Subject: Toy quadcopter with glowing ring guards

Hello,

We sell toys online and want a small radio-controlled quadcopter for children of eight and over, with four ring guards that light up. It flies indoors and in the garden, holds its height and flips at the press of a button. Front and rear must glow in different colours, so a child can see which way it faces. We expect to sell 200,000 a year.

It goes by post in its own thin carton and should survive a 1 m drop in it. That limits the craft to 190 x 190 mm and 60 mm high. Keep it under 80 g. Hard landings are normal, upright or on its back; allow for 26 N. Bumping a wall must not bring the propellers into contact with it.

We want six minutes of flight at an average of 14 W from one 3.7 V lithium cell. Our USB charging lead takes the cell's own polarised two-pole plug, 2.0 mm pitch. Our handset works at 2.4 GHz and should reach 30 m.

Most returns of this kind of toy come from propellers put back in the wrong place, lost screws and tired cells. Customers must be able to change propellers and cell themselves, and see which propeller goes where. One power button must also stop the motors at any time.

EN 71-1, EN 62115 and ASTM F963 apply. The battery cover must open only with a tool, keep its fastener and hold against a 30 N pull.

You have moulding, toolmaking, pressing, printing and assembly in house, we understand, with the usual suppliers of electronics, motors, cells, rubber, turned parts, film and packaging.

Regards,
Product manager

---

## What the flight demands

Six minutes at 14 W is 1.4 Wh. A 450 mAh cell holds 3.7 x 0.45 = 1.67 Wh, which leaves a reserve of 16%.

The pieces add up to about 69 g, against a first estimate of 60 g, so I size the lift on 69 g. Each rotor then carries 17 g in hover, and a flip needs a good deal more. I aim for 30 g per rotor.

A hard landing puts 26 N into the belly, the feet or the canopy. The battery cover must hold 30 N.

## Four propellers within 190 mm

| Option | Result |
|---|---|
| 55 mm propellers, direct drive | 166.5 mm over the rings; chosen |
| 66 mm propellers, direct drive | fills 190 mm; torque for the same lift grows with diameter to 1.4 x 66/55 = 1.7 mN m, above the motor's 1.5 peak |
| 66 mm propellers, geared | saves power, but adds four gear pairs and their bearings, open to hair and carpet fluff |

The shafts stand 92 mm apart. Each motor is a 7 x 20 mm coreless brushed type with a 1 mm shaft. Its own bushes carry the propeller.

| Per rotor | Needed | Available |
|---|---|---|
| Hover, 20,000 rpm | 1.4 x (20/26.5)² = 0.8 mN m | 1.0 rated |
| Full lift, 26,500 rpm | 1.4 mN m (estimate, only 7% below the peak; to be measured) | 1.5 peak |

At full speed the motor needs 26,500/12,500 + 1.85 A x 0.79 ohm = 3.6 V. Wiring, transistors and cell lose another 0.6 V, so even a full cell at 4.2 V stops just short of it, at about 26,200 rpm. At 3.7 V the speed falls to about 24,000 rpm, and the four lift 4 x 30 x (24/26.5)² = 98 g, or 1.4 times the weight.

## A guard that also glows

A single hoop with lights stuck outside would be simple, but the lights would take every knock. I make each guard a hollow ring in two halves: 74.5 mm outside, 11.3 mm high, with 0.7 mm walls that pass light. A flexible strip of six LEDs springs out against 14 fences in the lower half. It ends 0.1 mm below the seam, so the upper half closes clear of it. The front rings are blue and the rear ones green.

The propeller tip is 3.9 mm from the ring's inner wall and 9.75 mm inside its outer edge. The blades turn level with the ring's top, up to 0.4 mm above it. The guard therefore protects from the side and leaves the top open. Open rings are usual on toys of this size, but fingers and hair can reach the blades from above and between the struts below. The carton and the leaflet therefore say: "Warning: keep fingers, face, hair and loose clothing away from the propellers." A warning doesn't remove the hazard, so it stays open: if the blades fail the toy standards' tests, each ring needs a grille, which isn't in the model yet.

## Pods and struts

Lift pulls the motor upward, so it goes in from below until its face meets the pod's roof. Three ribs grip the can with 0.2 mm of interference, and a screwed cap props its rear end. A motor held from above would hang on its clips in flight.

Three struts join each pod to its ring. Two are 2 mm wide. The inboard one is 3.1 mm wide and hollow, and carries the motor's leads.

In a level landing each pod takes 6.5 N. A thin strut is about 3.8 mm deep at the ring, and sees (6.5/3) x 24.5/2 / 5.0 mm³ = 5 MPa. If one foot takes all 26 N, that becomes about 21 MPa. This assumes equal shares; the hollow inboard strut is stiffer and takes more, so its stress has still to be worked out. A strut 1.2 mm wide would save under 1 g in all, but see 21 x 2/1.2 = 35 MPa, around the yield of PP. These struts, with the floors of the motor caps, are the airframe's weak spots. As the struts fill through 0.7 mm walls, they have to be checked for voids.

The same 26 N presses the foot against the rim of its hole in the cap's floor. For a round plate with this hole, held at its edge, the stress is about 1.6 x 26/thickness². A floor of 0.7 mm, like the walls, would see 85 MPa; at 1.4 mm it sees 21 MPa, without counting the ribs that stand on it.

## A top that meets the carton

The canopy is the highest point, 9.6 mm above the propeller hubs, so a carton lid rests on it and not on the rotors. It is 1 mm thick and lies on a sunk bed: the hull's own wall, carried on underneath. I estimate a 0.6 mm dent under 26 N.

## Cell and cover

A charging socket in the hull would spare the customer opening the cover at every charge, but it adds a part, and your lead is made for the cell's own plug. So the cell is taken out or unplugged to charge. It lies in the belly, behind a cover flush with the rim, where no nail gets under it.

A clip alone would open without a tool. The cover has a 33 mm tongue over a ledge at the rear and one M2 screw at the front. This screw is undone at every charge, so it runs in a brass insert, and a washer behind its thread keeps it in the cover.

The 30 N pull divides almost equally. The screw's 15 N presses the insert on 2.9 mm² of plastic, at 5 MPa. The ledge, 1 mm thick and 2.9 mm deep, bends at 15 x 2.9/(33 x 1²/6) = 8 MPa.

The pouch has 0.4 mm of room at each side and 0.7 mm above its insulator for swelling.

## One button that always stops it

The key is a tongue of the canopy that presses a tall switch on the board. Any press in flight also resets the controller through a transistor. Its outputs let go and pull-downs shut the motor transistors, whatever the software is doing. A blocked motor is held to 2.3 A and all four stop after 0.1 s.

## Pieces

At 200,000 a year, moulds pay for every shaped piece. Windows and the cover's ledge are formed where mould halves shut on each other, so the tools need no slides.

| Piece | Material | Process |
|---|---|---|
| Lower shell | PP | injection moulding; central sprue drilled out |
| Upper shell | PP | injection moulding; sprue under the canopy; dots printed on the rings, which are flamed first at the same station so that the ink holds |
| Canopy with key | black PP | injection moulding |
| Battery door, 4 motor caps | PP | injection moulding |
| 2 + 2 propellers | PP, one pair orange and one black | injection moulding |
| 4 feet | silicone, 50 Shore A | compression moulding |
| Control board | FR4, 0.8 mm | etched, placed, reflowed |
| Insulator | PET film | die cutting |
| Barometer foam | open-cell polyurethane | die cutting |

PP bends without cracking, which suits struts, blades and the key's neck. Motors, cell, LED strips, switch, connectors, insert, door screw and washer are bought, as are 26 tapping screws of one size, 1.4 x 5 mm.

## Wiring, assembly and service

Motors and strips plug into the board. A motor arrives with its plug on: the plug passes up through a window beside the belly, the leads lie in the strut's channel, and a cleat holds them. The aerial is a 31 mm wire, a quarter wave at 2.4 GHz.

1. Melt in the insert, push the motors up, lay their leads into the struts, and screw on the caps with their feet.
2. Screw down the board, lay in the strips, and plug in strips and motors.
3. Screw the canopy to the upper shell from inside, close the shells and drive 16 screws from below.
4. Press on the propellers. Orange with one raised mark means clockwise, black with two anticlockwise; each ring has the same marks and a dot in the same colour.
5. Plug in the cell and close the door.

The customer reaches propellers and cell from outside. A new motor means opening the shells.

## Check against the brief

The dots on the rings are ink, so the model below doesn't show them.

| Target | Verdict |
|---|---|
| 190 x 190 x 60 mm | met: 166.5 x 166.5 x about 54 |
| Under 80 g | about 69 g by addition; to be weighed |
| Six minutes at 14 W | capacity met by a new cell, 1.67 Wh for 1.4; once worn below 84% it has to be replaced; flight time to be tested |
| Flip, height hold | to be tested, indoors and in the garden's wind; lift margin shrinks to 1.4 at 3.7 V |
| 26 N landing | to be tested, upright and on its back; a landing on one foot puts about 21 MPa on the thin struts and the caps' floors, against 35 at yield, and the struts have to be checked for voids |
| Propellers clear of walls | 9.75 mm inside the ring's edge at rest; the ring's flex in a hard bump to be tested |
| Two colours of light | met: blue in front, green at the rear |
| Charging lead | two poles at 2.0 mm, as asked; fit to be tested on your lead |
| 2.4 GHz handset, 30 m range | to be tested |
| Propellers and cell changed by the customer | both reached from outside; the propellers' grip after several changes to be tested |
| Propellers told apart | the marks on blades and rings are only 0.7 mm wide and in the part's own colour, so the clockwise pair is moulded in orange and the anticlockwise in black, since green would point to the rear lights; a 4 mm dot to match is printed on the flat top of each ring, toward the hull, one more step; to be tested with customers |
| Button stops motors | provided in the circuit; to be tested, as is reaching the key between turning propellers |
| Cover: tool, kept fastener | tool met, by a cross-recess screw; its 2 mm thread is driven through the washer's 1.5 mm hole, so whether it can be turned back out is to be tested |
| Cover: 30 N | low stress by calculation; to be tested |
| 1 m drop in carton | to be tested |
| Toy standards | to be tested, above all the open top of the guards |
| 200,000 a year | not shown yet: the processes suit it, but cavities and cycle times have to be worked out, for instance for 800,000 motor caps |

design.py (build123d, millimetres) builds the pieces and their assembly, and ends with product, the parts list, where each made piece names the folder of its shop programs. Its other words: bodies: what moves as one, the first standing still; joins: how the copies of a body hold; joints: a tree, each at 0 in the pose drawn; flexible: thin and springy; cables: drawn only; order: each copy with the way it comes from, and how far; show: about six seconds of the product at work; yearly: how many are made in a year; spec: the ratings, loads, sizes and flows of such a product; turn: leaves its place by turning; drives: what moves each axis; balances: it walks, flies, swims or balances. Part 1 of 2:

FILE: design.py
"""A toy quadcopter with four lit ring guards. In the pieces' own frame the nose points to +x; the feet stand on z = 0."""
import math
from bisect import bisect
from functools import cache
from itertools import accumulate

from build123d import *


CRAFT = Rot(Z=-90)                          # as it stands, the nose points to -y

# ---- Rotors. In a station's own frame +x points outward along the diagonal.
ARM = 46                                    # each shaft from both centre planes
ROTORS = {                                  # diagonal, hand (1: anticlockwise from above), angle of the blades
    "front right": (-45, 1, 53), "front left": (45, -1, 20), "rear left": (135, 1, 58), "rear right": (-135, -1, 91)}
STATIONS = [Rot(Z=diagonal) * Pos(ARM * math.sqrt(2), 0) for diagonal, _, _ in ROTORS.values()]
PODS = [CRAFT * station for station in STATIONS]

# ---- Shells
WALL, DRAFT, INSIDE_R, ROOT_R = 0.7, 1, 0.35, 0.2
PLAY, WIDE_PLAY = 0.15, 0.3                 # beside what a moulding locates, and between what only passes
SEAM = 35.5
RING_R, BORE_R, RING_TOP, RING_BOTTOM = 37.25, 31.4, 41.3, 30
LIP_R, LIP_TOP = 31.05, 36.6                # ledge round the inside of each upper ring
WAIST_Y, WAIST_R = 30.5, 6.5                # notch between a front and a rear ring
FORK_R = 9                                  # where two rings meet inside the hull
HULL = [                                    # x, half width, height above the seam, depth of the keel
    (-55, 11.8, 4.6, 5), (-46, 14, 9, 6.4), (-34, 16.8, 13.2, 7.4), (-20, 18.8, 16.5, 8), (-5, 19.3, 17.9, 8), (10, 18.4, 17.6, 8),
    (25, 15.8, 15.5, 8), (38, 12.8, 12.2, 7.8), (47, 10, 8.8, 7.2), (52.5, 6, 4.9, 4.9), (55, 0, 0, 0)]
TAIL, NOSE = HULL[0][0], HULL[-1][0]
HULL_LAP = 0.3                              # each half's sections start beyond the seam, which gives them draft
SCOOP_R, BLEND_R = 11, 1                    # the hollow of the tail; blend between hull and rings
BELLY_X, BELLY_L, BELLY_W, BELLY_R, RIM_Z = -2, 60, 36, 3, 10
MARKS, MARK_PITCH, MARK_W, MARK_H = {-1: 1, 1: 2}, 1.5, 0.7, 0.25
RING_MARK_ANGLE, RING_MARK_TOP, BLADE_MARK_R = 13, 39.6, 6.5    # the ring's marks stand so far round from the inboard strut

# ---- Screws: thread-forming, 1.4 mm
SCREW_D, HEAD_D, HEAD_H = 1.4, 2.7, 1.15
PILOT_D, CLEAR_D, RECESS_D = 1.1, 1.6, 3.1
SCREW_L, PILOT_SPARE = 5, 0.6
RING_SCREW_R, RING_SCREW_ANGLES = 34.7, (-90, 0, 90)
BODY_SCREWS = [(x, y) for x in (11.5, -11.5) for y in (-22.5, 22.5)]
SEAT_Z, PAD_TOP, PAD_W = 32.7, 33.4, 4.6    # head's seat and top of the pads in the lower shell
BOSS_D, POST_D, RING_PILOT_END = 2.8, 3.2, 38.5

# ---- Pods, struts, caps and feet
POD_R, POD_TOP, POD_SPLIT, POD_TOP_R, SHOULDER = 6.5, 35.2, 20.5, 6.25, 1.6
SHAFT_HOLE_D = 3.6
RIB_T, RIB_ANGLES = 0.7, (0, 120, 240)      # ribs that hold the motor
SLOT_W, SLOT_BOTTOM, SLOT_R, SLOT_ANGLES = 1.8, 30, 3.9, (60, 180, 300)
STRUT_ANGLES, STRUT_W, STRUT_LOW, STRUT_HIGH = (60, 300), 2, 25.3, 35   # height of the top edge at pod and ring
SPAR_W, SPAR_LOW, SPAR_HIGH, GABLE = 3.1, 25.7, 37.1, 1.4                 # the inboard strut, which carries the leads
KNEE_R, STRUT_FOOT = 10.2, 31.4             # the struts' undersides rise from this radius to this height at the ring
LUG_R, LUG_D, LUG_H, LUG_FLOOR = 8.5, 4.8, 2.2, 1
CAP_BOTTOM, CAP_BOTTOM_R, CAP_CHAMFER_Z, CAP_R = 3.5, 4.3, 5.8, 6.1
CAP_PILOT, MOTOR_STEP_R = 1.6, 2.8
CAP_FLOOR_T = 1.4                           # 26 N on one foot puts 21 MPa on it
WINDOW_TOP, WINDOW_R = 10.4, 5.2
DUCT_W, DUCT_R, DUCT_BOTTOM = 3.4, 9.5, 6.8
PLUG_WINDOW_AT = (18.8, 20.9)               # in the deck's underside, where the inboard strut's channel ends: the motor's plug passes
CLEAT_X, CLEAT_Y, CLEAT_W, CLEAT_TOP = 20, 18.1, 3.6, 37.4                # its slit pinches the pair of leads and keeps it up in the channel
CLEAT_GAP, CLEAT_DEPTH = 1.1, 1.8
FOOT_D, FOOT_NECK_D, FOOT_FLANGE_D, FOOT_FLANGE_H = 5.4, 3.8, 4.9, 1.2    # neck and flange
FOOT_HOLLOW_D, FOOT_SOLE = 1.8, 2           # the hollow lets the flange fold through its hole

# ---- Motor 0720 and propeller
MOTOR_D, MOTOR_L, SHAFT_D, SHAFT_L = 7, 20, 1, 6
MOTOR_FACE = POD_TOP - WALL
MOTOR_END = MOTOR_FACE - MOTOR_L
MOTOR_GRIP, SHAFT_GRIP = 0.2, 0.03          # interference on the diameters: of three ribs, and of a bore off a ground pin
HUB_Z, HUB_H, HUB_D, HUB_NECK_D, HUB_NECK_H, HUB_DOME = 35.8, 8.2, 5.5, 4.7, 2, 2.2
BORE_DEPTH, BORE_FLOOR = MOTOR_FACE + SHAFT_L - HUB_Z, 1.2
BLADE = [                                   # radius, chord in plan, rise from trailing to leading edge, height of mid-chord, thickness
    (1, 3.8, 3, 4.1, 1), (5, 6.4, 3, 4.1, 1), (10, 9, 2.6, 4.2, 1), (16, 10.2, 2.2, 4.4, 1), (21, 9.4, 1.7, 4.6, 1), (24.5, 7.2, 1.2, 4.8, 0.95),
    (26.6, 4.2, 0.6, 5, 0.85), (27.5, 1.2, 0.2, 5.1, 0.5)]
# The blade's section: share of the chord from its round leading edge, and of the swell over the edges' thickness. Its middle is thicker so that it fills
AEROFOIL = [(0, 0), (0.025, 0.55), (0.1, 0.9), (0.35, 1), (0.65, 0.95), (0.85, 0.68), (1, 0)]
BLADE_EDGE, CAMBER = 0.22, 0.04

# ---- Canopy and power key
CANOPY = [(-33, 0), (-31.3, 3.5), (-25, 6.5), (-12, 8.1), (3, 8.3), (20, 7.2), (34, 5.3), (43.5, 2.8), (46, 0)]
CANOPY_PROUD, CANOPY_T, CANOPY_GAP = 0.4, 1, 0.2
BED = CANOPY_T - CANOPY_PROUD               # the hull's wall runs on under the canopy, sunk by this much; 26 N on the crown dents it by 0.6 mm, at 15 MPa
CANOPY_SCREWS, CANOPY_BOSS_H, CUP_FLOOR = (-20, 35.5), 5.7, 1
KEY_X, KEY_D, KEY_SLOT, KEY_NECK_W, KEY_ROOT_X, KEY_TILT = 21, 9, 1, 4.8, 28.5, 10
DISH_D, DISH_DEPTH = 6.6, 0.7               # the key's rim is flush with the crown
STEM_D, STEM_GAP, KEY_NECK_T = 2.2, 0.4, 0.7   # the gap outlasts the tolerances from board to canopy

# ---- Battery bay and its door
DOOR_T, DOOR_GAP = 0.9, 0.2                 # the door lies flush inside the belly's rim
DOOR_Z = RIM_Z + DOOR_T
BAY_H = 9.3                                 # leaves the pouch room to swell
BAY_ROOF = DOOR_Z + BAY_H
FLOOR_Z = BAY_ROOF + WALL
BAY_FRONT, BAY_REAR = BELLY_X + BELLY_L / 2 - WALL, BELLY_X - BELLY_L / 2 + WALL
CELL_X, CELL_L, CELL_W, CELL_H, CELL_PLAY = 2.5, 33, 25, 8.5, 0.4         # pouch cell 852530, its protection board at the rear
CELL_LEAD_Y, CELL_LEAD_Z, LEAD_NOTCH_W = 9, 17, 3.6
GRIP_L, GRIP_H = 14, 6                      # notches in the pocket's sides, to take the cell by
CAGE_WINDOWS_X, CAGE_WINDOW, SPRUE_HOLE_D = (-9, 9), (9, 21), 4
LEDGE_X, LEDGE_T, LEDGE_WALL = -28.1, 1, 1                                # ledge across the rear of the bay
DOOR_REAR = LEDGE_X + DOOR_GAP + 0.05
TONGUE_W, TONGUE_T, TONGUE_LAP, TONGUE_PLAY = 33, 1.3, 2.5, 0.1           # the door's tongue lies on it
TONGUE_TOP = RIM_Z + LEDGE_T + TONGUE_PLAY + TONGUE_T
DOOR_RIB_T, DOOR_RIB_H, DOOR_RIB_FLAT = 0.9, 6.5, 20
DOOR_SCREW_X, DOOR_BOSS_D, DOOR_SWING = 23.7, 5.9, 12
# The door's screw is undone at every charge, so it runs in brass, and a washer on its neck keeps it in the door
DOOR_SCREW_D, DOOR_SCREW_L, DOOR_NECK_D, DOOR_HEAD_D, DOOR_HEAD_H = 2, 8, 1.4, 4, 1.6
WASHER_D, WASHER_BORE, WASHER_T = 4, 1.5, 0.2
DOOR_RECESS_D, DOOR_CLEAR_D, INSERT_D, INSERT_L = 4.4, 2.2, 3, 3
INSERT_GRIP = 0.08
DOOR_SEAT = RIM_Z + DOOR_HEAD_H + 0.1
INSERT_Z = DOOR_SEAT + DOOR_SCREW_L - INSERT_L
DOOR_BOSS_TOP = INSERT_Z - WALL
DOOR_PILOT_D, DOOR_PILOT_Z = 3.7, DOOR_SEAT + DOOR_T + WASHER_T + 0.1     # the shell's boss reaches into the door's, locates it and keeps the washer from rattling

# ---- Control board and what is plugged into it
BOARD_X, BOARD_L, BOARD_W, BOARD_T, BOARD_R, BOARD_Z = 0, 52, 32, 0.8, 2, 26.5
BOARD_TOP = BOARD_Z + BOARD_T
BOARD_SCREWS = [(22.5, -12.5), (22.5, 12.5), (-23.4, 8), (-23.4, -8)]
CELL_SOCKET_X, SOCKET_RIB_X = -21.5, -24.5  # the cell's socket hangs under the board and reaches into the bay
MOTOR_SOCKETS = [(15, -12.6), (15, 12.6), (-11, 12.6), (-11, -12.6)]
LIGHT_SOCKETS = [(5.5, -12.6), (5.5, 12.6), (-1.5, 12.6), (-1.5, -12.6)]
AERIAL_AT, AERIAL_HOLE_D, AERIAL_L = (-1, 4.9), 0.65, 31                 # a quarter wave at 2.4 GHz
BAROMETER_AT, FOAM = (12.5, 0), (5, 5, 3)
FILM, DIE_CUT_R = (31, 22, 0.1), 1
# Two-pole plugs: length, width and height of the socket, its wall, height when mated, pitch, hole for a pin
MOTOR_PLUG = (7.5, 3.8, 6, 0.5, 8.1, 2.5, 1)        # JST EH
LIGHT_PLUG = (4.25, 3.2, 4.2, 0.4, 5.7, 1.25, 0.5)  # Molex PicoBlade
CELL_PLUG = (6.2, 3.8, 9, 0.5, 14.5, 2, 1.2)        # a 9 A pair with two 1 mm round pins
PLUG_GRIP = 0.03
SWITCH_W, SWITCH_BODY_H, SWITCH_H, PLUNGER_D, SWITCH_TRAVEL = 6, 3.5, 21, 3.4, 0.25
SWITCH_LEGS, SWITCH_HOLE_D = (4.5, 6.5), 1.1

# ---- Light strips: each stands on edge in its lower ring, wholly below the seam, and springs out against a row of fences
STRIP_R, STRIP_T, STRIP_H, STRIP_SPAN = 32.5, 0.25, 2, 300
FENCE_ANGLES, PAD_FENCE_ANGLE = (32, 58, 116, 142), 3.1                   # to each side of the outward diagonal, and of each screw
LED_ANGLES, LED = (-125, -75, -25, 25, 75, 125), (0.55, 1.6, 0.8)         # size

ON_BASE = (Align.CENTER, Align.CENTER, Align.MIN)


# ======== Shapes that several pieces share

def lean(height, angle=DRAFT):
    """How far a drafted wall leans over a height."""
    return height * math.tan(math.radians(angle))


def polar(radius, angle, centre=(0, 0)):
    return Vector(*centre) + Vector(radius, 0).rotate(Axis.Z, angle)


def outline(*points):
    """A closed sketch through the points; a third number is the radius of the arc that leads to its point."""
    with BuildSketch() as sketch:
        with BuildLine():
            for start, end in zip(points, points[1:] + points[:1]):
                if len(end) == 3:
                    RadiusArc(start[:2], end[:2], end[2])
                else:
                    Line(start[:2], end)
        make_face()
    return sketch.sketch


def turned(*points):
    """An outline of (radius, z), revolved about z."""
    with BuildPart() as part:
        with BuildSketch(Plane.XZ):
            add(outline(*points))
        revolve(axis=Axis.Z)
    return part.part


def pin(d, tip, root, draft=0.5):
    """A round boss or core pin on the z axis, d across at its tip and wider at its root."""
    return turned((0, tip), (d / 2, tip), (d / 2 + lean(abs(root - tip), draft), root), (0, root))


def pilot(mouth, depth):
    """The cored hole for a screw, with its lead-in; a negative depth runs downward."""
    lead, r, taper = math.copysign(0.2, depth), PILOT_D / 2, lean(abs(depth), 0.5) / 2
    return turned((0, mouth - lead), (r + 0.3, mouth - lead), (r + taper, mouth + lead), (r - taper, mouth + depth), (0, mouth + depth))


def recess(seat, below, above, head=RECESS_D, clear=CLEAR_D):
    """The room for a screw that is driven from below: head's recess and clearance hole."""
    return turned((0, below), (head / 2 + lean(seat - below), below), (head / 2, seat), (clear / 2, seat), (clear / 2, above), (0, above))


def rib(x0, x1, width, tip, root, y=0, draft=0.5):
    """A drafted block with these sizes at its tip, growing toward its root."""
    grow = 2 * lean(abs(root - tip), draft)
    with BuildPart() as part:
        for z, more in ((tip, 0), (root, grow)):
            with BuildSketch(Plane.XY.offset(z)), Locations(((x0 + x1) / 2, y)):
                Rectangle(x1 - x0 + more, width + more)
        loft(ruled=True)
    return part.part


def smooth(points, first, last):
    """A spline through plan points, with the directions at its ends."""
    points = [Vector(*p) for p in points]
    run = [0, *accumulate((b - a).length for a, b in zip(points, points[1:]))]
    return Edge.make_spline(points, [Vector(*first).normalized(), Vector(*last).normalized()], parameters=run, scale=False)


@cache
def hull_line(column, inset):
    """Points of the hull's plan (1), crown (2) or keel (3), moved inward by inset."""
    line = smooth([(row[0], row[column]) for row in HULL], (HULL[1][0] - TAIL, HULL[1][column] - HULL[0][column]), (0, -1))
    return [line @ (k / 300) + (line % (k / 300)).rotate(Axis.Z, -90) * inset for k in range(301)]


def hull_size(column, x, inset=0):
    points = hull_line(column, inset)
    k = min(max(bisect([p.X for p in points], x), 1), len(points) - 1)
    a, b = points[k - 1], points[k]
    return a.Y + (b.Y - a.Y) * (x - a.X) / (b.X - a.X)


def crown(x):
    """Height of the canopy's centre line."""
    return SEAM - HULL_LAP + hull_size(2, x, -CANOPY_PROUD)


@cache
def hull(side, inset):
    """The hull above (1) or below (-1) the seam: half ellipses, closer together toward the nose."""
    sections, step = [], math.pi / 10
    for k in range(25):
        x = TAIL + inset + (NOSE - TAIL - 2 * inset) * math.sin(math.radians(87 * (k / 24) ** 0.8))
        half, high = hull_size(1, x, inset), side * hull_size(2 if side > 0 else 3, x, inset)
        points = [Vector(x, half * math.cos(j * step), SEAM - side * HULL_LAP + high * math.sin(j * step)) for j in range(11)]
        arch = Edge.make_spline(points, [Vector(0, 0, high * step), Vector(0, 0, -high * step)], parameters=list(range(11)), scale=False)
        sections.append(Wire([arch, Edge.make_line(points[-1], points[0])]))
    return Solid.make_loft(sections)


def ring_round(side):
    """Radius of the rings' rounded outside; its centre lies just beyond the seam, for draft."""
    return (RING_TOP - SEAM if side > 0 else SEAM - RING_BOTTOM) + 0.1


def deck(side, inset):
    """The four rings and the webs between them as one slab with a rounded edge."""
    ring, centre = RING_R - inset, (ARM, ARM)
    flare = math.degrees(math.atan2(ARM - WAIST_Y, ARM) - math.acos((RING_R + WAIST_R) / math.hypot(ARM, ARM - WAIST_Y)))
    meet = math.degrees(math.asin(ARM / (RING_R + FORK_R)))
    with BuildPart() as part:
        with BuildSketch(Plane.XY.offset(SEAM - side)):
            with BuildLine():
                waist = CenterArc((0, WAIST_Y), WAIST_R + inset, -90, 90 + flare)
                Line(waist @ 1, polar(-ring, flare, centre))
                ThreePointArc(polar(-ring, flare, centre), polar(ring, 45, centre), polar(-ring, meet, centre))
                CenterArc(polar(-RING_R - FORK_R, meet, centre), FORK_R + inset, meet, 180 - meet)
                mirror(about=Plane.XZ)
                mirror(about=Plane.YZ)
            make_face()
        extrude(amount=ring_round(side) + 0.9 - inset, dir=(0, 0, side))
        fillet(part.faces().sort_by(Axis.Z)[-1 if side > 0 else 0].edges(), ring_round(side) - inset)
    return part.part


def bore(side, inset):
    """The opening of one ring, or what is kept out of the ring's hollow."""
    start, far, edge = SEAM - 2 * side, SEAM + 12 * side, RING_TOP if side > 0 else RING_BOTTOM
    if inset:
        r = BORE_R + inset
        return turned((0, start), (r, start), (r + 0.1, edge - 1.4 * side), (r + 1.2, edge - 0.2 * side), (r + 1.2, far), (0, far))
    if side > 0:
        return turned((0, start), (LIP_R - 0.05, start), (LIP_R, LIP_TOP), (BORE_R, LIP_TOP + 0.3), (BORE_R + 0.05, edge - 1.15),
                      (BORE_R + 1.2, edge + 0.05, 1.2), (BORE_R + 1.3, far), (0, far))
    return turned((0, far), (BORE_R + 1.4, far), (BORE_R + 1.3, edge - 0.1), (BORE_R - 0.08, STRUT_FOOT, 1.7), (BORE_R + 0.03, start), (0, start))


def belly(inset, bottom, top, draft=DRAFT):
    """The box under the body; a negative draft narrows it upward."""
    with BuildPart() as part:
        for z in (bottom, top):
            less = inset - lean(z - RIM_Z, draft)
            with BuildSketch(Plane.XY.offset(z)), Locations((BELLY_X, 0)):
                RectangleRounded(BELLY_L - 2 * less, BELLY_W - 2 * less, BELLY_R - less)
        loft(ruled=True)
        if inset and draft > 0:                     # the floor's inside corner
            fillet(part.faces().sort_by(Axis.Z)[0].edges(), INSIDE_R)
    return part.part


@cache
def skin(side, inset):
    """The upper (1) or lower (-1) half of the airframe as a solid; with an inset, the room inside, which runs past the seam."""
    with BuildPart() as part:
        add(hull(side, inset))
        with Locations((TAIL, 0)):
            add(pin(2 * (SCOOP_R + inset), SEAM - side, SEAM + 15 * side, DRAFT), mode=Mode.SUBTRACT)
        add(deck(side, inset))
        with Locations(*STATIONS):
            add(bore(side, inset), mode=Mode.SUBTRACT)
        if side < 0:
            add(belly(inset, BAY_ROOF + inset if inset else RIM_Z, PAD_TOP))
        if not inset:
            split(bisect_by=Plane.XY.offset(SEAM), keep=Keep.TOP if side > 0 else Keep.BOTTOM)
        if side > 0 and not inset:                  # blends along both sides of the hull
            fillet(part.edges().filter_by_position(Axis.Z, RING_TOP - 0.01, RING_TOP + 0.01).filter_by(
                lambda edge: abs((edge @ 0.5).Y) < WAIST_Y - WAIST_R and edge.length > BELLY_L), BLEND_R)
    return part.part


def ring_fill(side):
    """A ring's section out to the middle of its wall; bosses and pads are trimmed to it."""
    with BuildPart() as part, Locations((0, 0, SEAM - 0.1 * side)):
        Torus(RING_R - ring_round(side), ring_round(side) - WALL / 2, rotation=(0, 0, 180))
    return part.part


def strut(section, low, high, r0, r1):
    """A section (across, down from its top edge) drawn along +x, rising from low at the pod to high at the ring."""
    slope = (high - low) / (LIP_R - POD_R)
    with BuildPart() as part:
        with BuildSketch(Plane(origin=(r0, 0, low + slope * (r0 - POD_R)), x_dir=(0, 1, 0), z_dir=(1, 0, 0))):
            add(section)
        extrude(amount=(r1 - r0) * math.hypot(1, slope), dir=(1, 0, slope))
    return part.part


def spar(inset, r0, r1, deep=9):
    """The gabled inboard strut; with an inset its channel, with a negative one its notch in the upper shell."""
    half, drop = SPAR_W / 2 - inset, inset * math.sqrt(2)
    eaves, base = -drop - GABLE * half / (SPAR_W / 2), half + lean(deep)
    section = outline((-base, -deep - drop), (base, -deep - drop), (half, eaves), (0, -drop), (-half, eaves))
    return strut(section, SPAR_LOW, SPAR_HIGH, r0, r1).rotate(Axis.Z, 180)


def bowl():
    """All that lies above the undersides of one pod and its struts, out into the ring's wall."""
    reach, top = BORE_R + WALL - 0.1, SPAR_HIGH + 3
    rim = STRUT_FOOT + (STRUT_FOOT - POD_SPLIT) * (reach - BORE_R) / (BORE_R - KNEE_R)
    return turned((0, POD_SPLIT), (KNEE_R, POD_SPLIT), (reach, rim), (reach, top), (0, top))


def slot(r, round_end, open_end):
    """A round-ended vent in a pod's wall, from radius r outward along +x."""
    way = math.copysign(SLOT_W / 2, open_end - round_end)
    half, wide = SLOT_W / 2, SLOT_W / 2 + lean(abs(open_end - round_end))
    with BuildPart() as part:
        with BuildSketch(Plane.YZ.offset(r)):
            add(outline((-wide, open_end), (wide, open_end), (half, round_end + way), (-half, round_end + way, 1.01 * way)))
        extrude(amount=POD_R + 0.2 - r)
    return part.part


def canopy_prism(grow, bottom):
    """The canopy's outline in plan, drawn upward."""
    edge = smooth(CANOPY, (0, 1), (0, -1))
    places = [0, 0.02, 0.05, 0.1, 0.18, 0.3, 0.42, 0.54, 0.66, 0.78, 0.88, 0.95, 0.98, 1]
    points = [edge @ t + (edge % t).rotate(Axis.Z, 90) * grow for t in places]
    with BuildPart() as part:
        with BuildSketch(Plane.XY.offset(bottom)):
            with BuildLine():
                add(smooth([(p.X, p.Y) for p in points], (0, 1), (0, -1)))
                mirror(about=Plane.XZ)
            make_face()
        extrude(amount=20, dir=(0, 0, 1))
    return part.part


# ======== Upper shell

def canopy_seat(x):
    """Where a boss of the canopy stands in its cup."""
    return round(crown(x) - CANOPY_BOSS_H, 1)


def cup_hollow(x, play=PLAY):
    """The room for a boss of the canopy."""
    return pin(POST_D + 2 * play, canopy_seat(x), crown(x) + 1, DRAFT).translate((x, 0, 0))


def key_outline(grow):
    """The key and its neck in plan, with a margin."""
    with BuildSketch() as plan:
        with Locations((KEY_X, 0)):
            Circle(KEY_D / 2 + grow)
        with Locations(((KEY_X + KEY_ROOT_X) / 2, 0)):
            RectangleRounded(KEY_ROOT_X - KEY_X, KEY_NECK_W + 2 * grow, KEY_SLOT / 2)
    return plan.sketch


def spigot(top):
    """A screw boss of the upper shell, with a lead-in at its tip."""
    r = BOSS_D / 2
    return turned((0, PAD_TOP), (r - 0.25, PAD_TOP), (r, PAD_TOP + 0.4), (r + lean(top - PAD_TOP, 0.5), top), (0, top))


@cache
def ring_bosses():
    """The three screw bosses of one upper ring, each tied to the outer wall and, over the light strip, to the inner one."""
    with BuildPart() as part:
        with PolarLocations(RING_SCREW_R, len(RING_SCREW_ANGLES), RING_SCREW_ANGLES[0], 270):
            add(spigot(RING_TOP))
            add(rib(0, RING_R - RING_SCREW_R, BOSS_D - 0.6, SEAM + 0.3, RING_TOP))
            add(rib(BORE_R + WALL / 2 - RING_SCREW_R + 0.2, 0, RIB_T, PAD_TOP + STRIP_H + WIDE_PLAY, RING_TOP - 0.5))
        add(ring_fill(1), mode=Mode.INTERSECT)
    return part.part


def ring_screws():
    return [(station * Pos(polar(RING_SCREW_R, angle))).position for station in STATIONS for angle in RING_SCREW_ANGLES]


def shell_screws():
    """Where the sixteen screws that close the shells stand, in plan."""
    return ring_screws() + [Vector(*p) for p in BODY_SCREWS]


def spar_notch():
    return spar(-0.2, LIP_R - 0.5, BORE_R + WALL + 0.3, deep=3.5)


def make_upper_shell():
    with BuildPart() as shell:
        add(skin(1, 0))
        add(skin(1, WALL), mode=Mode.SUBTRACT)
        with BuildPart():                           # the canopy's bed
            add(canopy_prism(CANOPY_GAP + WALL, RING_TOP - 2))
            add(hull(1, WALL / 2), mode=Mode.INTERSECT)
            add(hull(1, BED + WALL), mode=Mode.SUBTRACT)
        with BuildPart(mode=Mode.SUBTRACT):         # the canopy's recess
            add(canopy_prism(CANOPY_GAP, RING_TOP - 2))
            add(hull(1, BED), mode=Mode.SUBTRACT)
        with BuildSketch(Plane.XY.offset(RING_TOP)):  # room for the key's stroke
            add(key_outline(KEY_SLOT - WIDE_PLAY))
        extrude(amount=20, mode=Mode.SUBTRACT)
        for x in CANOPY_SCREWS:                     # cups that locate the canopy's bosses
            with BuildPart():
                with Locations((x, 0)):
                    add(pin(POST_D + 2 * (PLAY + WALL), canopy_seat(x) - CUP_FLOOR, crown(x) + 1, DRAFT))
                add(hull(1, BED + WALL / 2), mode=Mode.INTERSECT)
            add(cup_hollow(x), mode=Mode.SUBTRACT)
            with Locations((x, 0, canopy_seat(x))):
                Cylinder(CLEAR_D / 2, 3 * CUP_FLOOR, mode=Mode.SUBTRACT)
        for station, (_, hand, _) in zip(STATIONS, ROTORS.values()):    # marks for the propeller's hand
            for k in range(MARKS[hand]):
                with Locations(station * Rot(Z=180 + hand * RING_MARK_ANGLE)):
                    add(rib(BORE_R - MARK_H, BORE_R + WALL / 2, MARK_W, RING_MARK_TOP, LIP_TOP - 0.3, (k + 0.5 - MARKS[hand] / 2) * MARK_PITCH))
        with Locations(*STATIONS):
            add(ring_bosses())
            add(spar_notch(), mode=Mode.SUBTRACT)
        with Locations(*BODY_SCREWS):
            add(spigot(RING_TOP - WALL / 2))
            add(pilot(PAD_TOP, RING_TOP - WALL - 0.1 - PAD_TOP), mode=Mode.SUBTRACT)
        with Locations(*ring_screws()):
            add(pilot(PAD_TOP, RING_PILOT_END - PAD_TOP), mode=Mode.SUBTRACT)
    return shell.part


# ======== Lower shell

def fence(r):
    """A post outside the light strip, from radius r, with a lead-in."""
    with BuildPart() as part:
        with BuildSketch(Plane.XZ):
            add(outline((r, PAD_TOP), (r + RIB_T + 0.1, PAD_TOP), (r + RIB_T + 0.05, SEAM), (r + 0.35, SEAM), (r + 0.02, SEAM - 0.6)))
        extrude(amount=RIB_T / 2, both=True)
    return part.part


@cache
def pod_frame():
    """One pod with its screw boss and three struts, still solid, and the screw pads and fences of its ring."""
    half = STRUT_W / 2
    blade = outline((-half - lean(9), -9), (half + lean(9), -9), (half, -0.45), (-half, -0.45, -1.35))
    with BuildPart() as part:
        for angle in STRUT_ANGLES:
            add(strut(blade, STRUT_LOW, STRUT_HIGH, POD_R - 0.6, BORE_R + 0.3), rotation=(0, 0, angle))
        add(spar(0, POD_R - 1, BORE_R + 0.3))
        add(bowl(), mode=Mode.INTERSECT)
        add(turned((0, POD_SPLIT), (POD_R, POD_SPLIT), (POD_TOP_R, POD_TOP - SHOULDER), (POD_TOP_R - SHOULDER, POD_TOP, -SHOULDER - 0.05), (0, POD_TOP)))
        with Locations((LUG_R, 0)):                 # boss for the cap's screw
            add(pin(POST_D, POD_SPLIT + SCREW_L + 0.4, POD_SPLIT))
        add(rib(POD_R - 0.6, LUG_R, POST_D - 0.8, POD_SPLIT + SCREW_L, POD_SPLIT))
        with BuildPart():                           # pads for the ring's screws
            with PolarLocations(0, len(RING_SCREW_ANGLES), RING_SCREW_ANGLES[0], 270):
                add(rib(BORE_R + 0.55, RING_R, PAD_W, PAD_TOP, RING_BOTTOM + 0.8))
            add(ring_fill(-1), mode=Mode.INTERSECT)
        r = STRIP_R + STRIP_T + 0.03                # seats and fences of the light strip, and a stop at each of its ends
        for side in (1, -1):
            with Locations(*[Rot(Z=side * angle) for angle in FENCE_ANGLES]):
                add(rib(BORE_R + 0.55, r + RIB_T + 0.15, RIB_T + 0.1, PAD_TOP, RING_BOTTOM + 0.55))
            with Locations(*[Rot(Z=side * angle) for angle in FENCE_ANGLES], *[Rot(Z=angle + side * PAD_FENCE_ANGLE) for angle in RING_SCREW_ANGLES]):
                add(fence(r))
            with Locations(Rot(Z=side * (STRIP_SPAN / 2 + 1.2))):
                add(rib(BORE_R + 0.55, r + 0.4, RIB_T, SEAM - WIDE_PLAY, RING_BOTTOM + 0.55))
    return part.part


@cache
def pod_core():
    """The hollows of one pod that open downward: motor seat, lead channel and screw hole."""
    inner, top, grip = POD_R - WALL, POD_TOP_R - WALL, (MOTOR_D - MOTOR_GRIP) / 2
    ribs_from = POD_SPLIT + CAP_PILOT + 0.4
    with BuildPart() as part:
        add(turned((0, POD_SPLIT - 1), (inner + lean(1), POD_SPLIT - 1), (top, POD_TOP - SHOULDER), (POD_TOP_R - SHOULDER, MOTOR_FACE, WALL - SHOULDER - 0.05),
                   (SHAFT_HOLE_D / 2, MOTOR_FACE), (SHAFT_HOLE_D / 2 - 0.03, POD_TOP + 0.5), (0, POD_TOP + 0.5)))
        with BuildPart(mode=Mode.SUBTRACT):         # three ribs that grip the motor, with a lead-in
            with PolarLocations(0, len(RIB_ANGLES)):
                add(rib(grip - 0.5, POD_R, RIB_T, ribs_from, POD_TOP))
            add(turned((0, POD_SPLIT), (grip + 0.6, POD_SPLIT), (grip + 0.6, ribs_from), (grip, ribs_from + 1.2), (grip, POD_TOP + 1), (0, POD_TOP + 1)), mode=Mode.SUBTRACT)
        add(spar(WALL, inner - 0.6, BORE_R + 3 * WALL))
        with Locations((LUG_R, 0)):
            add(pilot(POD_SPLIT, SCREW_L - LUG_FLOOR + PILOT_SPARE))
    return part.part


def behind_ledge():
    """All that lies behind the edge of the door's ledge; the halves of the mould shut on its slanted face."""
    return rib(BAY_REAR - 2, LEDGE_X - lean(1, 3), BELLY_W + 2, RIM_Z - 1, FLOOR_Z + 0.2, draft=3)


@cache
def ledge_room():
    """The room over the door's ledge, open through the bay's roof."""
    with BuildPart() as part:
        add(belly(LEDGE_WALL, RIM_Z + LEDGE_T, FLOOR_Z + 0.1))
        add(behind_ledge(), mode=Mode.INTERSECT)
    return part.part


def insert_seat():
    """The insert goes in from above, so that the screw draws it against the floor of its hole."""
    seat, clear = (INSERT_D - INSERT_GRIP) / 2, DOOR_CLEAR_D / 2
    return turned((0, DOOR_PILOT_Z - 0.2), (clear + 0.5, DOOR_PILOT_Z - 0.2), (clear + 0.05, DOOR_PILOT_Z + 0.25), (clear, INSERT_Z), (seat, INSERT_Z),
                  (seat, INSERT_Z + INSERT_L), (seat + 0.2, INSERT_Z + INSERT_L + 0.3), (seat + 0.25, FLOOR_Z + 0.2), (0, FLOOR_Z + 0.2))


@cache
def bay():
    """The battery bay, with the cell's pocket, the screw boss and the ledge left standing, all."""
    front, rear, width = CELL_X + CELL_L / 2 + CELL_PLAY, CELL_X - CELL_L / 2 - CELL_PLAY, CELL_W + 2 * CELL_PLAY
    roof, wall = BAY_ROOF + 0.1, RIB_T + lean(BAY_H, 0.5)
    with BuildPart() as part:
        add(belly(WALL, RIM_Z - 0.9, BAY_ROOF, -0.5))
        fillet(part.faces().sort_by(Axis.Z)[-1].edges(), INSIDE_R)
        add(behind_ledge(), mode=Mode.SUBTRACT)
        with BuildPart(mode=Mode.SUBTRACT) as pocket:   # four flat walls hold the pouch by its faces, and seat the door
            add(rib(rear - wall, front + wall, width + 2 * wall, DOOR_Z, roof))
            add(rib(rear, front, width, roof, DOOR_Z), mode=Mode.SUBTRACT)
            chamfer(pocket.faces().sort_by(Axis.Z)[0].inner_wires().edges(), 0.25)
            add(rib(rear - 2, rear + 1, LEAD_NOTCH_W, CELL_LEAD_Z + 1, RIM_Z, CELL_LEAD_Y), mode=Mode.SUBTRACT)
            add(rib(CELL_X - GRIP_L / 2, CELL_X + GRIP_L / 2, BELLY_W, DOOR_Z + GRIP_H, RIM_Z, draft=10), mode=Mode.SUBTRACT)
            with Locations((DOOR_SCREW_X, 0)):
                add(pin(DOOR_BOSS_D, DOOR_BOSS_TOP, roof))
                add(pin(DOOR_PILOT_D, DOOR_PILOT_Z, DOOR_BOSS_TOP, 2))
            add(rib(front + RIB_T / 2, BAY_FRONT + 1, RIB_T, DOOR_BOSS_TOP + 0.6, roof))
    return part.part


def make_lower_shell():
    with BuildPart() as shell:
        add(skin(-1, 0))
        add(skin(-1, WALL), mode=Mode.SUBTRACT)
        with Locations(*STATIONS):
            add(pod_frame())
            add(pod_core(), mode=Mode.SUBTRACT)
            with PolarLocations(0, len(SLOT_ANGLES), SLOT_ANGLES[0]):
                add(slot(SLOT_R, SLOT_BOTTOM, POD_TOP + 1), mode=Mode.SUBTRACT)
        with Locations(*BODY_SCREWS):               # bosses whose sockets locate the upper shell
            add(pin(PAD_W, SEAM, RING_BOTTOM + WALL / 2))
            add(pin(BOSS_D + 2 * PLAY, PAD_TOP, SEAM + 0.1, 5), mode=Mode.SUBTRACT)
        with Locations(*shell_screws()):
            add(recess(SEAT_Z, RING_BOTTOM - 0.5, PAD_TOP + 0.2), mode=Mode.SUBTRACT)
        add(bay(), mode=Mode.SUBTRACT)
        add(ledge_room(), mode=Mode.SUBTRACT)
        with Locations((DOOR_SCREW_X, 0)):
            add(insert_seat(), mode=Mode.SUBTRACT)
        with BuildSketch(Plane.XY.offset(BAY_ROOF)):  # in the bay's roof: two windows, the way for the cell's socket, and the hole where the sprue stood
            with Locations(*[(x, 0) for x in CAGE_WINDOWS_X]):
                RectangleRounded(*CAGE_WINDOW, 2)
            with Locations((CELL_SOCKET_X, 0)):
                RectangleRounded(CELL_PLUG[1] + 2 * WIDE_PLAY, CELL_PLUG[0] + 2 * WIDE_PLAY, 0.5)
            Circle(SPRUE_HOLE_D / 2)
        extrude(amount=WALL, mode=Mode.SUBTRACT)
        with BuildSketch(Plane.XY.offset(RING_BOTTOM - 0.5)), GridLocations(2 * PLUG_WINDOW_AT[0], 2 * PLUG_WINDOW_AT[1], 2, 2):   # windows for the motors' plugs
            RectangleRounded(MOTOR_PLUG[0] + 0.8, MOTOR_PLUG[1] + 0.8, 1)
        extrude(amount=WALL + 1.5, mode=Mode.SUBTRACT)
        with GridLocations(2 * CLEAT_X, 2 * CLEAT_Y, 2, 2):   # cleats for the motors' leads, on the belly's walls
            add(rib(-CLEAT_W / 2, CLEAT_W / 2, RIB_T, CLEAT_TOP, RING_BOTTOM + WALL / 2))
            add(rib(-CLEAT_GAP / 2, CLEAT_GAP / 2, 3 * RIB_T, CLEAT_TOP - CLEAT_DEPTH, CLEAT_TOP + 0.1, draft=3), mode=Mode.SUBTRACT)
        for x, width in ((KEY_X, 2 * SWITCH_W), (SOCKET_RIB_X, BELLY_W - WALL)):   # ribs that back the board at the switch and at the cell's socket
            add(rib(x - RIB_T / 2, x + RIB_T / 2, width, BOARD_Z, FLOOR_Z - WALL / 2))
        with Locations(*BOARD_SCREWS):              # posts for the board
            add(pin(POST_D, BOARD_Z, FLOOR_Z - WALL / 2))
            add(pilot(BOARD_Z, -(SCREW_L - BOARD_T + PILOT_SPARE)), mode=Mode.SUBTRACT)
    return shell.part


# ======== Canopy with the power key

@cache
def reliefs():
    """Two shallow pockets in the canopy's underside."""
    with BuildPart() as part:
        add(rib(KEY_X + KEY_D / 2 - 0.5, KEY_ROOT_X + 3.5, KEY_NECK_W + KEY_SLOT, crown(KEY_X), RING_TOP, draft=DRAFT))   # thins the key's neck: a full stroke strains it about 1 %
        add(pin(SPRUE_HOLE_D, crown(0), RING_TOP, DRAFT))                                                                 # clears the stub of the upper shell's sprue
        add(hull(1, KEY_NECK_T - CANOPY_PROUD), mode=Mode.INTERSECT)
    return part.part


def key_place():
    return Pos(KEY_X, 0, crown(KEY_X)) * Rot(Y=KEY_TILT)


def make_canopy():
    r, dish = KEY_D / 2, DISH_D / 2
    with BuildPart() as canopy:
        add(canopy_prism(0, RING_TOP - 2))
        add(hull(1, -CANOPY_PROUD), mode=Mode.INTERSECT)
        add(hull(1, BED), mode=Mode.SUBTRACT)
        with BuildSketch(Plane.XY.offset(RING_TOP)):  # the slot that frees the key's tongue
            add(key_outline(KEY_SLOT))
            with Locations((KEY_X, 0)):
                Circle(KEY_D / 2, mode=Mode.SUBTRACT)
                Rectangle(KEY_D + 1, KEY_NECK_W, align=(Align.MIN, Align.CENTER), mode=Mode.SUBTRACT)
        extrude(amount=20, mode=Mode.SUBTRACT)
        with Locations(key_place()):                # finger pad: a rounded rim and a dish
            add(turned((0, -DISH_DEPTH - KEY_NECK_T - 0.2), (dish - 1, -DISH_DEPTH - KEY_NECK_T - 0.2), (r - 0.5, -0.85), (r - 0.2, -0.85), (dish, 0.05, -1.2), (0, 0.05)))
            add(turned((0, -DISH_DEPTH), (dish - 0.2, 0.05, -6.8), (dish - 0.2, 1), (0, 1)), mode=Mode.SUBTRACT)
        add(reliefs(), mode=Mode.SUBTRACT)
        with Locations((KEY_X, 0)):                 # stem down to the switch
            add(pin(STEM_D, BOARD_TOP + SWITCH_H + STEM_GAP, crown(KEY_X) - DISH_DEPTH - KEY_NECK_T + 0.2))
        for x in CANOPY_SCREWS:                     # screw bosses
            with Locations((x, 0)):
                with BuildPart():
                    with Locations((x, 0)):
                        add(pin(POST_D, canopy_seat(x), crown(x) + 1))
                    add(hull(1, CANOPY_T / 2 - CANOPY_PROUD), mode=Mode.INTERSECT)
                add(pilot(canopy_seat(x), CANOPY_BOSS_H - CANOPY_T), mode=Mode.SUBTRACT)
    return canopy.part


# ======== Motor cap, foot and propellers

@cache
def cap_room():
    """The inside of a motor cap with its lead duct."""
    floor = CAP_BOTTOM + CAP_FLOOR_T
    with BuildPart() as part:
        add(turned((0, floor), (CAP_BOTTOM_R - 0.35, floor), (CAP_R - WALL, CAP_CHAMFER_Z + 0.3), (POD_R - WALL, POD_SPLIT), (0, POD_SPLIT)))
        add(rib(WALL + 0.1 - DUCT_R, -CAP_BOTTOM_R, DUCT_W - 2 * WALL - 0.2, DUCT_BOTTOM + WALL, POD_SPLIT))
        fillet(part.faces().sort_by(Axis.X)[0].edges().sort_by(Axis.Z)[:3], ROOT_R)
    return part.part


def make_motor_cap():
    top, seat, pilot_r = POD_SPLIT + CAP_PILOT, MOTOR_D / 2 + 0.1, POD_R - WALL - 0.1
    with BuildPart() as cap:
        add(rib(-DUCT_R + 0.1, -CAP_BOTTOM_R, DUCT_W - 0.2, DUCT_BOTTOM, POD_SPLIT))
        fillet(cap.faces().sort_by(Axis.X)[0].edges().sort_by(Axis.Z)[:3], 0.8)
        add(turned((0, CAP_BOTTOM), (CAP_BOTTOM_R, CAP_BOTTOM), (CAP_R, CAP_CHAMFER_Z), (POD_R, POD_SPLIT), (0, POD_SPLIT)))
        with BuildSketch(Plane.XY.offset(POD_SPLIT)):   # screw lug
            SlotCenterPoint(((POD_R + LUG_R) / 2 - 1, 0), (LUG_R, 0), LUG_D)
        extrude(amount=LUG_H, dir=(0, 0, -1))
        add(cap_room(), mode=Mode.SUBTRACT)
        with BuildPart():                           # stepped ribs: they prop the motor and pilot the cap in the pod
            with PolarLocations(0, len(RIB_ANGLES)):
                add(rib(MOTOR_STEP_R - 0.5, POD_R, RIB_T, top, CAP_BOTTOM))
            add(turned((MOTOR_STEP_R - 0.1, CAP_BOTTOM + WALL / 2), (CAP_BOTTOM_R - 0.2, CAP_BOTTOM + WALL / 2), (CAP_R - WALL / 2, CAP_CHAMFER_Z + 0.15),
                       (POD_R - WALL / 2, POD_SPLIT), (pilot_r, POD_SPLIT), (pilot_r - 0.03, top - 0.4), (pilot_r - 0.4, top), (seat + 0.5, top),
                       (seat + 0.07, top - 0.6), (seat, MOTOR_END), (MOTOR_STEP_R, MOTOR_END)), mode=Mode.INTERSECT)
        add(rib(0.05 - DUCT_R, 0.05 + RIB_T - DUCT_R, SPAR_W - 2 * WALL, POD_SPLIT + 1, POD_SPLIT))   # key in the strut's channel
        for angle in STRUT_ANGLES:
            add(slot(WINDOW_R, WINDOW_TOP, CAP_BOTTOM - 1), rotation=(0, 0, angle), mode=Mode.SUBTRACT)
        with Locations((LUG_R, 0)):
            add(recess(POD_SPLIT - LUG_FLOOR, POD_SPLIT - LUG_H - 0.5, POD_SPLIT + 0.5), mode=Mode.SUBTRACT)
        with Locations((0, 0, CAP_BOTTOM)):         # hole for the foot
            Cylinder(FOOT_NECK_D / 2, 3 * CAP_FLOOR_T, mode=Mode.SUBTRACT)
    return cap.part


def make_foot():
    r, neck, flange = FOOT_D / 2, FOOT_NECK_D / 2, CAP_BOTTOM + CAP_FLOOR_T
    with BuildPart() as foot:
        with BuildSketch(Plane.XZ):
            add(outline((0, 0), (r, r, -r), (r, CAP_BOTTOM), (neck, CAP_BOTTOM), (neck, flange), (FOOT_FLANGE_D / 2, flange), (FOOT_FLANGE_D / 2, flange + 0.4),
                        (neck - 0.2, flange + FOOT_FLANGE_H), (FOOT_HOLLOW_D / 2, flange + FOOT_FLANGE_H), (FOOT_HOLLOW_D / 2 - 0.05, FOOT_SOLE), (0, FOOT_SOLE)))
        revolve(axis=Axis.Z)
    return foot.part


def camber_point(row, hand, share, lift=0):
    """A point of a blade's section, a share of the chord behind its leading edge, and lifted off its camber line."""
    _, chord, rise, z, _ = row
    return hand * chord * (0.5 - share), z + rise * (0.5 - share) + 4 * CAMBER * chord * share * (1 - share) + lift


def blade_side(row, hand, side):
    """The back (1) or face (-1) of a blade's section."""
    points = [Vector(*camber_point(row, hand, share, side * (BLADE_EDGE + swell * (row[4] - BLADE_EDGE)) / 2)) for share, swell in AEROFOIL]
    return Edge.make_spline(points, parameters=[math.sqrt(share) for share, _ in AEROFOIL])

def propeller(hand):
    r, neck = HUB_D / 2, HUB_NECK_D / 2
    with BuildPart() as part:
        for row in BLADE:
            with BuildSketch(Plane.YZ.offset(row[0])):
                with BuildLine():
                    back, face = blade_side(row, hand, 1), blade_side(row, hand, -1)
                    add([back, face])
                    Line(back @ 0, face @ 0)
                    Line(back @ 1, face @ 1)
                make_face()
        blade = loft()
        add(blade, rotation=(0, 0, 180))
        middle = camber_point(BLADE[1], hand, 0.5)[1]
        for k in range(MARKS[hand]):                # marks for its hand
            with PolarLocations(BLADE_MARK_R + k * MARK_PITCH, 2):
                add(pin(MARK_W, middle + BLADE[1][4] / 2 + MARK_H + 0.1, middle, 5))
        add(turned((0, 0), (neck - 0.03, 0), (neck, HUB_NECK_H - 0.2), (r, HUB_NECK_H), (r, HUB_H - HUB_DOME), (r - HUB_DOME + 0.2, HUB_H, -HUB_DOME - 0.05), (0, HUB_H)),
            rotation=(0, 0, 90))
        add(shaft_bore(), mode=Mode.SUBTRACT)
        add(pin(SHAFT_D, BORE_DEPTH + BORE_FLOOR, HUB_H + 0.5), mode=Mode.SUBTRACT)
    return part.part


def shaft_bore():
    """The press fit on the motor's 1 mm shaft, with its lead-in. Its floor stops on the shaft's end and keeps the hub off the pod."""
    r = (SHAFT_D - SHAFT_GRIP) / 2
    return turned((0, -0.3), (r + 0.5, -0.3), (r, 0.3), (r, BORE_DEPTH), (0, BORE_DEPTH))


def make_propeller_a():
    return propeller(-1)


def make_propeller_b():
    return propeller(1)


# ======== Battery door, board, insulator and foam

def make_battery_door():
    side, middle = BELLY_W / 2 - WALL - 2 * DOOR_GAP - DOOR_RIB_T / 2, (DOOR_REAR + DOOR_SCREW_X) / 2
    front, top, tip, under = DOOR_SCREW_X + DOOR_RIB_T / 2, DOOR_Z + DOOR_RIB_H, LEDGE_X - TONGUE_LAP, TONGUE_TOP - TONGUE_T
    with BuildPart() as door:
        add(belly(WALL + DOOR_GAP, RIM_Z, DOOR_Z))
        split(bisect_by=Plane.YZ.offset(DOOR_REAR))
        with BuildPart():                           # a deep rib along each side, and one across at the screw: 50 N on the door bows its edges by 0.7 mm
            for way in (-1, 1):
                add(rib(DOOR_REAR - 1, front, DOOR_RIB_T, top, DOOR_Z, way * side))
            add(rib(front - DOOR_RIB_T, front, 2 * side, top, DOOR_Z))
            with BuildSketch(Plane.XZ):
                add(outline((DOOR_REAR, DOOR_Z), (BAY_FRONT, DOOR_Z), (BAY_FRONT, DOOR_BOSS_TOP - 0.4), (DOOR_SCREW_X - DOOR_BOSS_D, DOOR_BOSS_TOP - 0.4),
                            (middle + DOOR_RIB_FLAT / 2, top - 0.01), (middle - DOOR_RIB_FLAT / 2, top - 0.01), (DOOR_REAR, TONGUE_TOP + 1)))
            extrude(amount=BELLY_W / 2, both=True, mode=Mode.INTERSECT)
        with Locations((DOOR_REAR, 0, DOOR_Z)):     # the tongue's root, from rib to rib
            Box(TONGUE_T, 2 * side, TONGUE_TOP - DOOR_Z, align=(Align.MIN, Align.CENTER, Align.MIN))
        with BuildPart():                           # tongue, with a lead-in and round corners
            with BuildSketch(Plane.XZ):
                add(outline((DOOR_REAR, under), (DOOR_REAR, TONGUE_TOP), (tip, TONGUE_TOP), (tip, under + 0.4), (tip + 0.4, under)))
            extrude(amount=BELLY_W / 2, both=True)
            with BuildSketch(Plane.XY.offset(DOOR_Z)), Locations((DOOR_REAR, 0)):
                RectangleRounded(2 * (DOOR_REAR - tip), TONGUE_W, BELLY_R / 2)
            extrude(amount=2 * TONGUE_T, mode=Mode.INTERSECT)
        with Locations((DOOR_SCREW_X, 0)):          # boss: the head's recess, and a well in which the thread retreats by 3.9 mm, until it meets the washer
            add(pin(DOOR_BOSS_D, DOOR_BOSS_TOP, DOOR_Z))
            add(recess(DOOR_SEAT, RIM_Z - 0.5, DOOR_BOSS_TOP, DOOR_RECESS_D, DOOR_CLEAR_D), mode=Mode.SUBTRACT)
            add(pin(DOOR_RECESS_D - 0.1, DOOR_SEAT + DOOR_T, DOOR_BOSS_TOP + 0.1, DRAFT), mode=Mode.SUBTRACT)
        fillet(door.faces().filter_by_position(Axis.Z, DOOR_Z - 0.01, DOOR_Z + 0.01).sort_by(SortBy.AREA)[-1].edges(), INSIDE_R)
    return door.part


def make_control_board():
    with BuildPart() as board:
        with BuildSketch():
            with Locations((BOARD_X, 0)):
                RectangleRounded(BOARD_L, BOARD_W, BOARD_R)
            with Locations(*BOARD_SCREWS):
                Circle(CLEAR_D / 2, mode=Mode.SUBTRACT)
            for places, (*_, pitch, hole) in ((MOTOR_SOCKETS, MOTOR_PLUG), (LIGHT_SOCKETS, LIGHT_PLUG)):
                with Locations(*places), GridLocations(pitch, 0, 2, 1):
                    Circle(hole / 2, mode=Mode.SUBTRACT)
            with Locations((KEY_X, 0)), GridLocations(*SWITCH_LEGS, 2, 2):
                Circle(SWITCH_HOLE_D / 2, mode=Mode.SUBTRACT)
            with Locations((CELL_SOCKET_X, 0)), GridLocations(0, CELL_PLUG[5], 1, 2):
                Circle(CELL_PLUG[6] / 2, mode=Mode.SUBTRACT)
            with Locations(AERIAL_AT):
                Circle(AERIAL_HOLE_D / 2, mode=Mode.SUBTRACT)
        extrude(amount=BOARD_T)
    return board.part


def make_insulator():
    with BuildPart() as film:                       # self-adhesive, on the face that the cell turns to the board
        with BuildSketch():
            RectangleRounded(*FILM[:2], DIE_CUT_R)
        extrude(amount=FILM[2])
    return film.part


def make_barometer_foam():
    with BuildPart() as foam:
        with BuildSketch():
            RectangleRounded(*FOAM[:2], DIE_CUT_R)
        extrude(amount=FOAM[2])
    return foam.part


# ======== Bought parts

def make_motor_case():
    """Can, central tube with its two bushes, hollow magnet and end bracket; the front face lies on z = 0."""
    r, bush, end = MOTOR_D / 2, SHAFT_D / 2 + 0.02, -MOTOR_L
    with BuildPart() as case:
        with BuildSketch(Plane.XZ):
            add(outline((bush, 0), (r - 0.4, 0), (r, -0.4, 0.4), (r, end), (0, end), (0, end + 0.7), (1.3, end + 0.7), (1.3, end + 2.2), (r - 0.4, end + 2.2),
                        (r - 0.4, -0.5), (1.2, -0.5), (1.2, -2.5), (2.4, -2.5), (2.4, -15), (bush, -15), (bush, -13.2), (0.9, -13.2), (0.9, -1.8), (bush, -1.8)))
        revolve(axis=Axis.Z)
    return case.part


def make_motor_rotor():
    """Shaft, commutator and the self-supporting winding."""
    r, end = SHAFT_D / 2, 0.75 - MOTOR_L
    with BuildPart() as rotor:
        with BuildSketch(Plane.XZ):
            add(outline((0, SHAFT_L), (r - 0.15, SHAFT_L), (r, SHAFT_L - 0.15), (r, -15.3), (2.55, -15.3), (2.55, -1.3), (2.95, -1.3), (2.95, -16.5),
                        (1, -16.5), (1, end + 0.4), (r, end + 0.4), (r, end), (0, end)))
        revolve(axis=Axis.Z)
    return rotor.part


def make_tapping_screw():
    r, length = SCREW_D / 2, SCREW_L
    with BuildPart() as screw:
        with BuildSketch(Plane.XZ):
            add(outline((0, -length), (0.15, -length), (r, 1.1 - length), (r, 0), (HEAD_D / 2, 0), (HEAD_D / 2, 0.6), (0.95, HEAD_H), (0, HEAD_H)))
        revolve(axis=Axis.Z)
        with Locations((0, 0, HEAD_H)), PolarLocations(0, 2, 0, 180):
            Box(1.6, 0.35, 1.4, mode=Mode.SUBTRACT)
    return screw.part


def make_door_screw():
    r, neck, head, thread = DOOR_SCREW_D / 2, DOOR_NECK_D / 2, DOOR_HEAD_D / 2, INSERT_L - DOOR_SCREW_L
    with BuildPart() as screw:
        with BuildSketch(Plane.XZ):
            add(outline((0, -DOOR_SCREW_L), (neck, -DOOR_SCREW_L), (r, 0.3 - DOOR_SCREW_L), (r, thread), (neck, thread), (neck, 0), (head, 0), (head, 0.7),
                        (1.2, DOOR_HEAD_H), (0, DOOR_HEAD_H)))
        revolve(axis=Axis.Z)
        with Locations((0, 0, DOOR_HEAD_H)), PolarLocations(0, 2, 0, 180):
            Box(2.1, 0.5, 2, mode=Mode.SUBTRACT)
    return screw.part


def make_door_washer():
    with BuildPart() as washer:
        with BuildSketch():
            Circle(WASHER_D / 2)
            Circle(WASHER_BORE / 2, mode=Mode.SUBTRACT)
        extrude(amount=WASHER_T)
    return washer.part


def make_door_insert():
    with BuildPart() as insert:
        with BuildSketch():
            Circle(INSERT_D / 2)
            Circle(DOOR_SCREW_D / 2, mode=Mode.SUBTRACT)
        extrude(amount=-INSERT_L)
    return insert.part


def plug_tongue(sizes, grip=0):
    """What enters a socket: the housing and its polarising key."""
    length, width, _, wall, *_ = sizes
    with BuildSketch() as plan:
        Rectangle(length - 2 * wall + grip, width - 2 * wall + grip)
        with Locations(((length - wall) / 2, 0)):
            Rectangle(wall, width / 4)
    return plan.sketch


def make_socket(sizes):
    length, width, height, _, _, pitch, hole = sizes
    with BuildPart() as socket:
        Box(length, width, height, align=ON_BASE)
        with BuildSketch(Plane.XY.offset(height / 3)):
            add(plug_tongue(sizes))
        extrude(amount=height, mode=Mode.SUBTRACT)
        with GridLocations(pitch, 0, 2, 1):
            Cylinder(hole / 2 - 0.08, 3, align=(Align.CENTER, Align.CENTER, Align.MAX))
    return socket.part


def make_plug(sizes):
    length, width, height, wall, mated, *_ = sizes
    with BuildPart() as plug:
        with BuildSketch(Plane.XY.offset(height / 3)):
            add(plug_tongue(sizes, PLUG_GRIP))
        extrude(amount=mated - height / 3)
        with Locations((0, 0, mated - 0.8)):
            Box(length, width - 2 * wall + PLUG_GRIP, 0.8, align=ON_BASE)
    return plug.part


def make_switch_case():
    with BuildPart() as case:
        Box(SWITCH_W, SWITCH_W, SWITCH_BODY_H, align=ON_BASE)
        with Locations((0, 0, SWITCH_BODY_H - 1.5)):
            Cylinder(PLUNGER_D / 2 + 0.05, 2, align=ON_BASE, mode=Mode.SUBTRACT)
        with GridLocations(*SWITCH_LEGS, 2, 2):
            Box(0.7, 0.6, 5)
    return case.part


def make_switch_plunger():
    with BuildPart() as plunger:
        with Locations((0, 0, SWITCH_BODY_H - 1.5 + SWITCH_TRAVEL)):
            Cylinder(PLUNGER_D / 2, SWITCH_H - SWITCH_BODY_H + 1.5 - SWITCH_TRAVEL, align=ON_BASE)
    return plunger.part


def make_light_strip():
    with BuildPart() as strip:
        with BuildSketch(Plane.XZ.rotated((0, 0, -STRIP_SPAN / 2))), Locations((STRIP_R, 0)):
            Rectangle(STRIP_T, STRIP_H, align=Align.MIN)
        revolve(axis=Axis.Z, revolution_arc=STRIP_SPAN)
        with Locations(*[Rot(Z=angle) * Pos(STRIP_R + STRIP_T + LED[0] / 2 - 0.05, 0, STRIP_H / 2) for angle in LED_ANGLES]):
            Box(*LED)
    return strip.part


def make_cell():
    with BuildPart() as cell:
        Box(CELL_L, CELL_W, CELL_H, align=ON_BASE)
        fillet(cell.edges().filter_by(Axis.X), 1.5)
    return cell.part


if __name__ == "__main__":
    from_below = Rot(X=180)
    screw = make_tapping_screw()
    cap, foot, case, rotor, strip = make_motor_cap(), make_foot(), make_motor_case(), make_motor_rotor(), make_light_strip()
    propeller_a, propeller_b = make_propeller_a(), make_propeller_b()
    motor_socket, motor_plug, light_socket, light_plug = (make(sizes) for sizes in (MOTOR_PLUG, LIGHT_PLUG) for make in (make_socket, make_plug))
    hubs = [(Pos(pod.position) * CRAFT * Pos(Z=HUB_Z) * Rot(Z=blades), hand) for pod, (_, hand, blades) in zip(PODS, ROTORS.values())]
    on_board = CRAFT * Pos(Z=BOARD_TOP)
    under_board = CRAFT * Pos(CELL_SOCKET_X, 0, BOARD_Z) * from_below * Rot(Z=90)
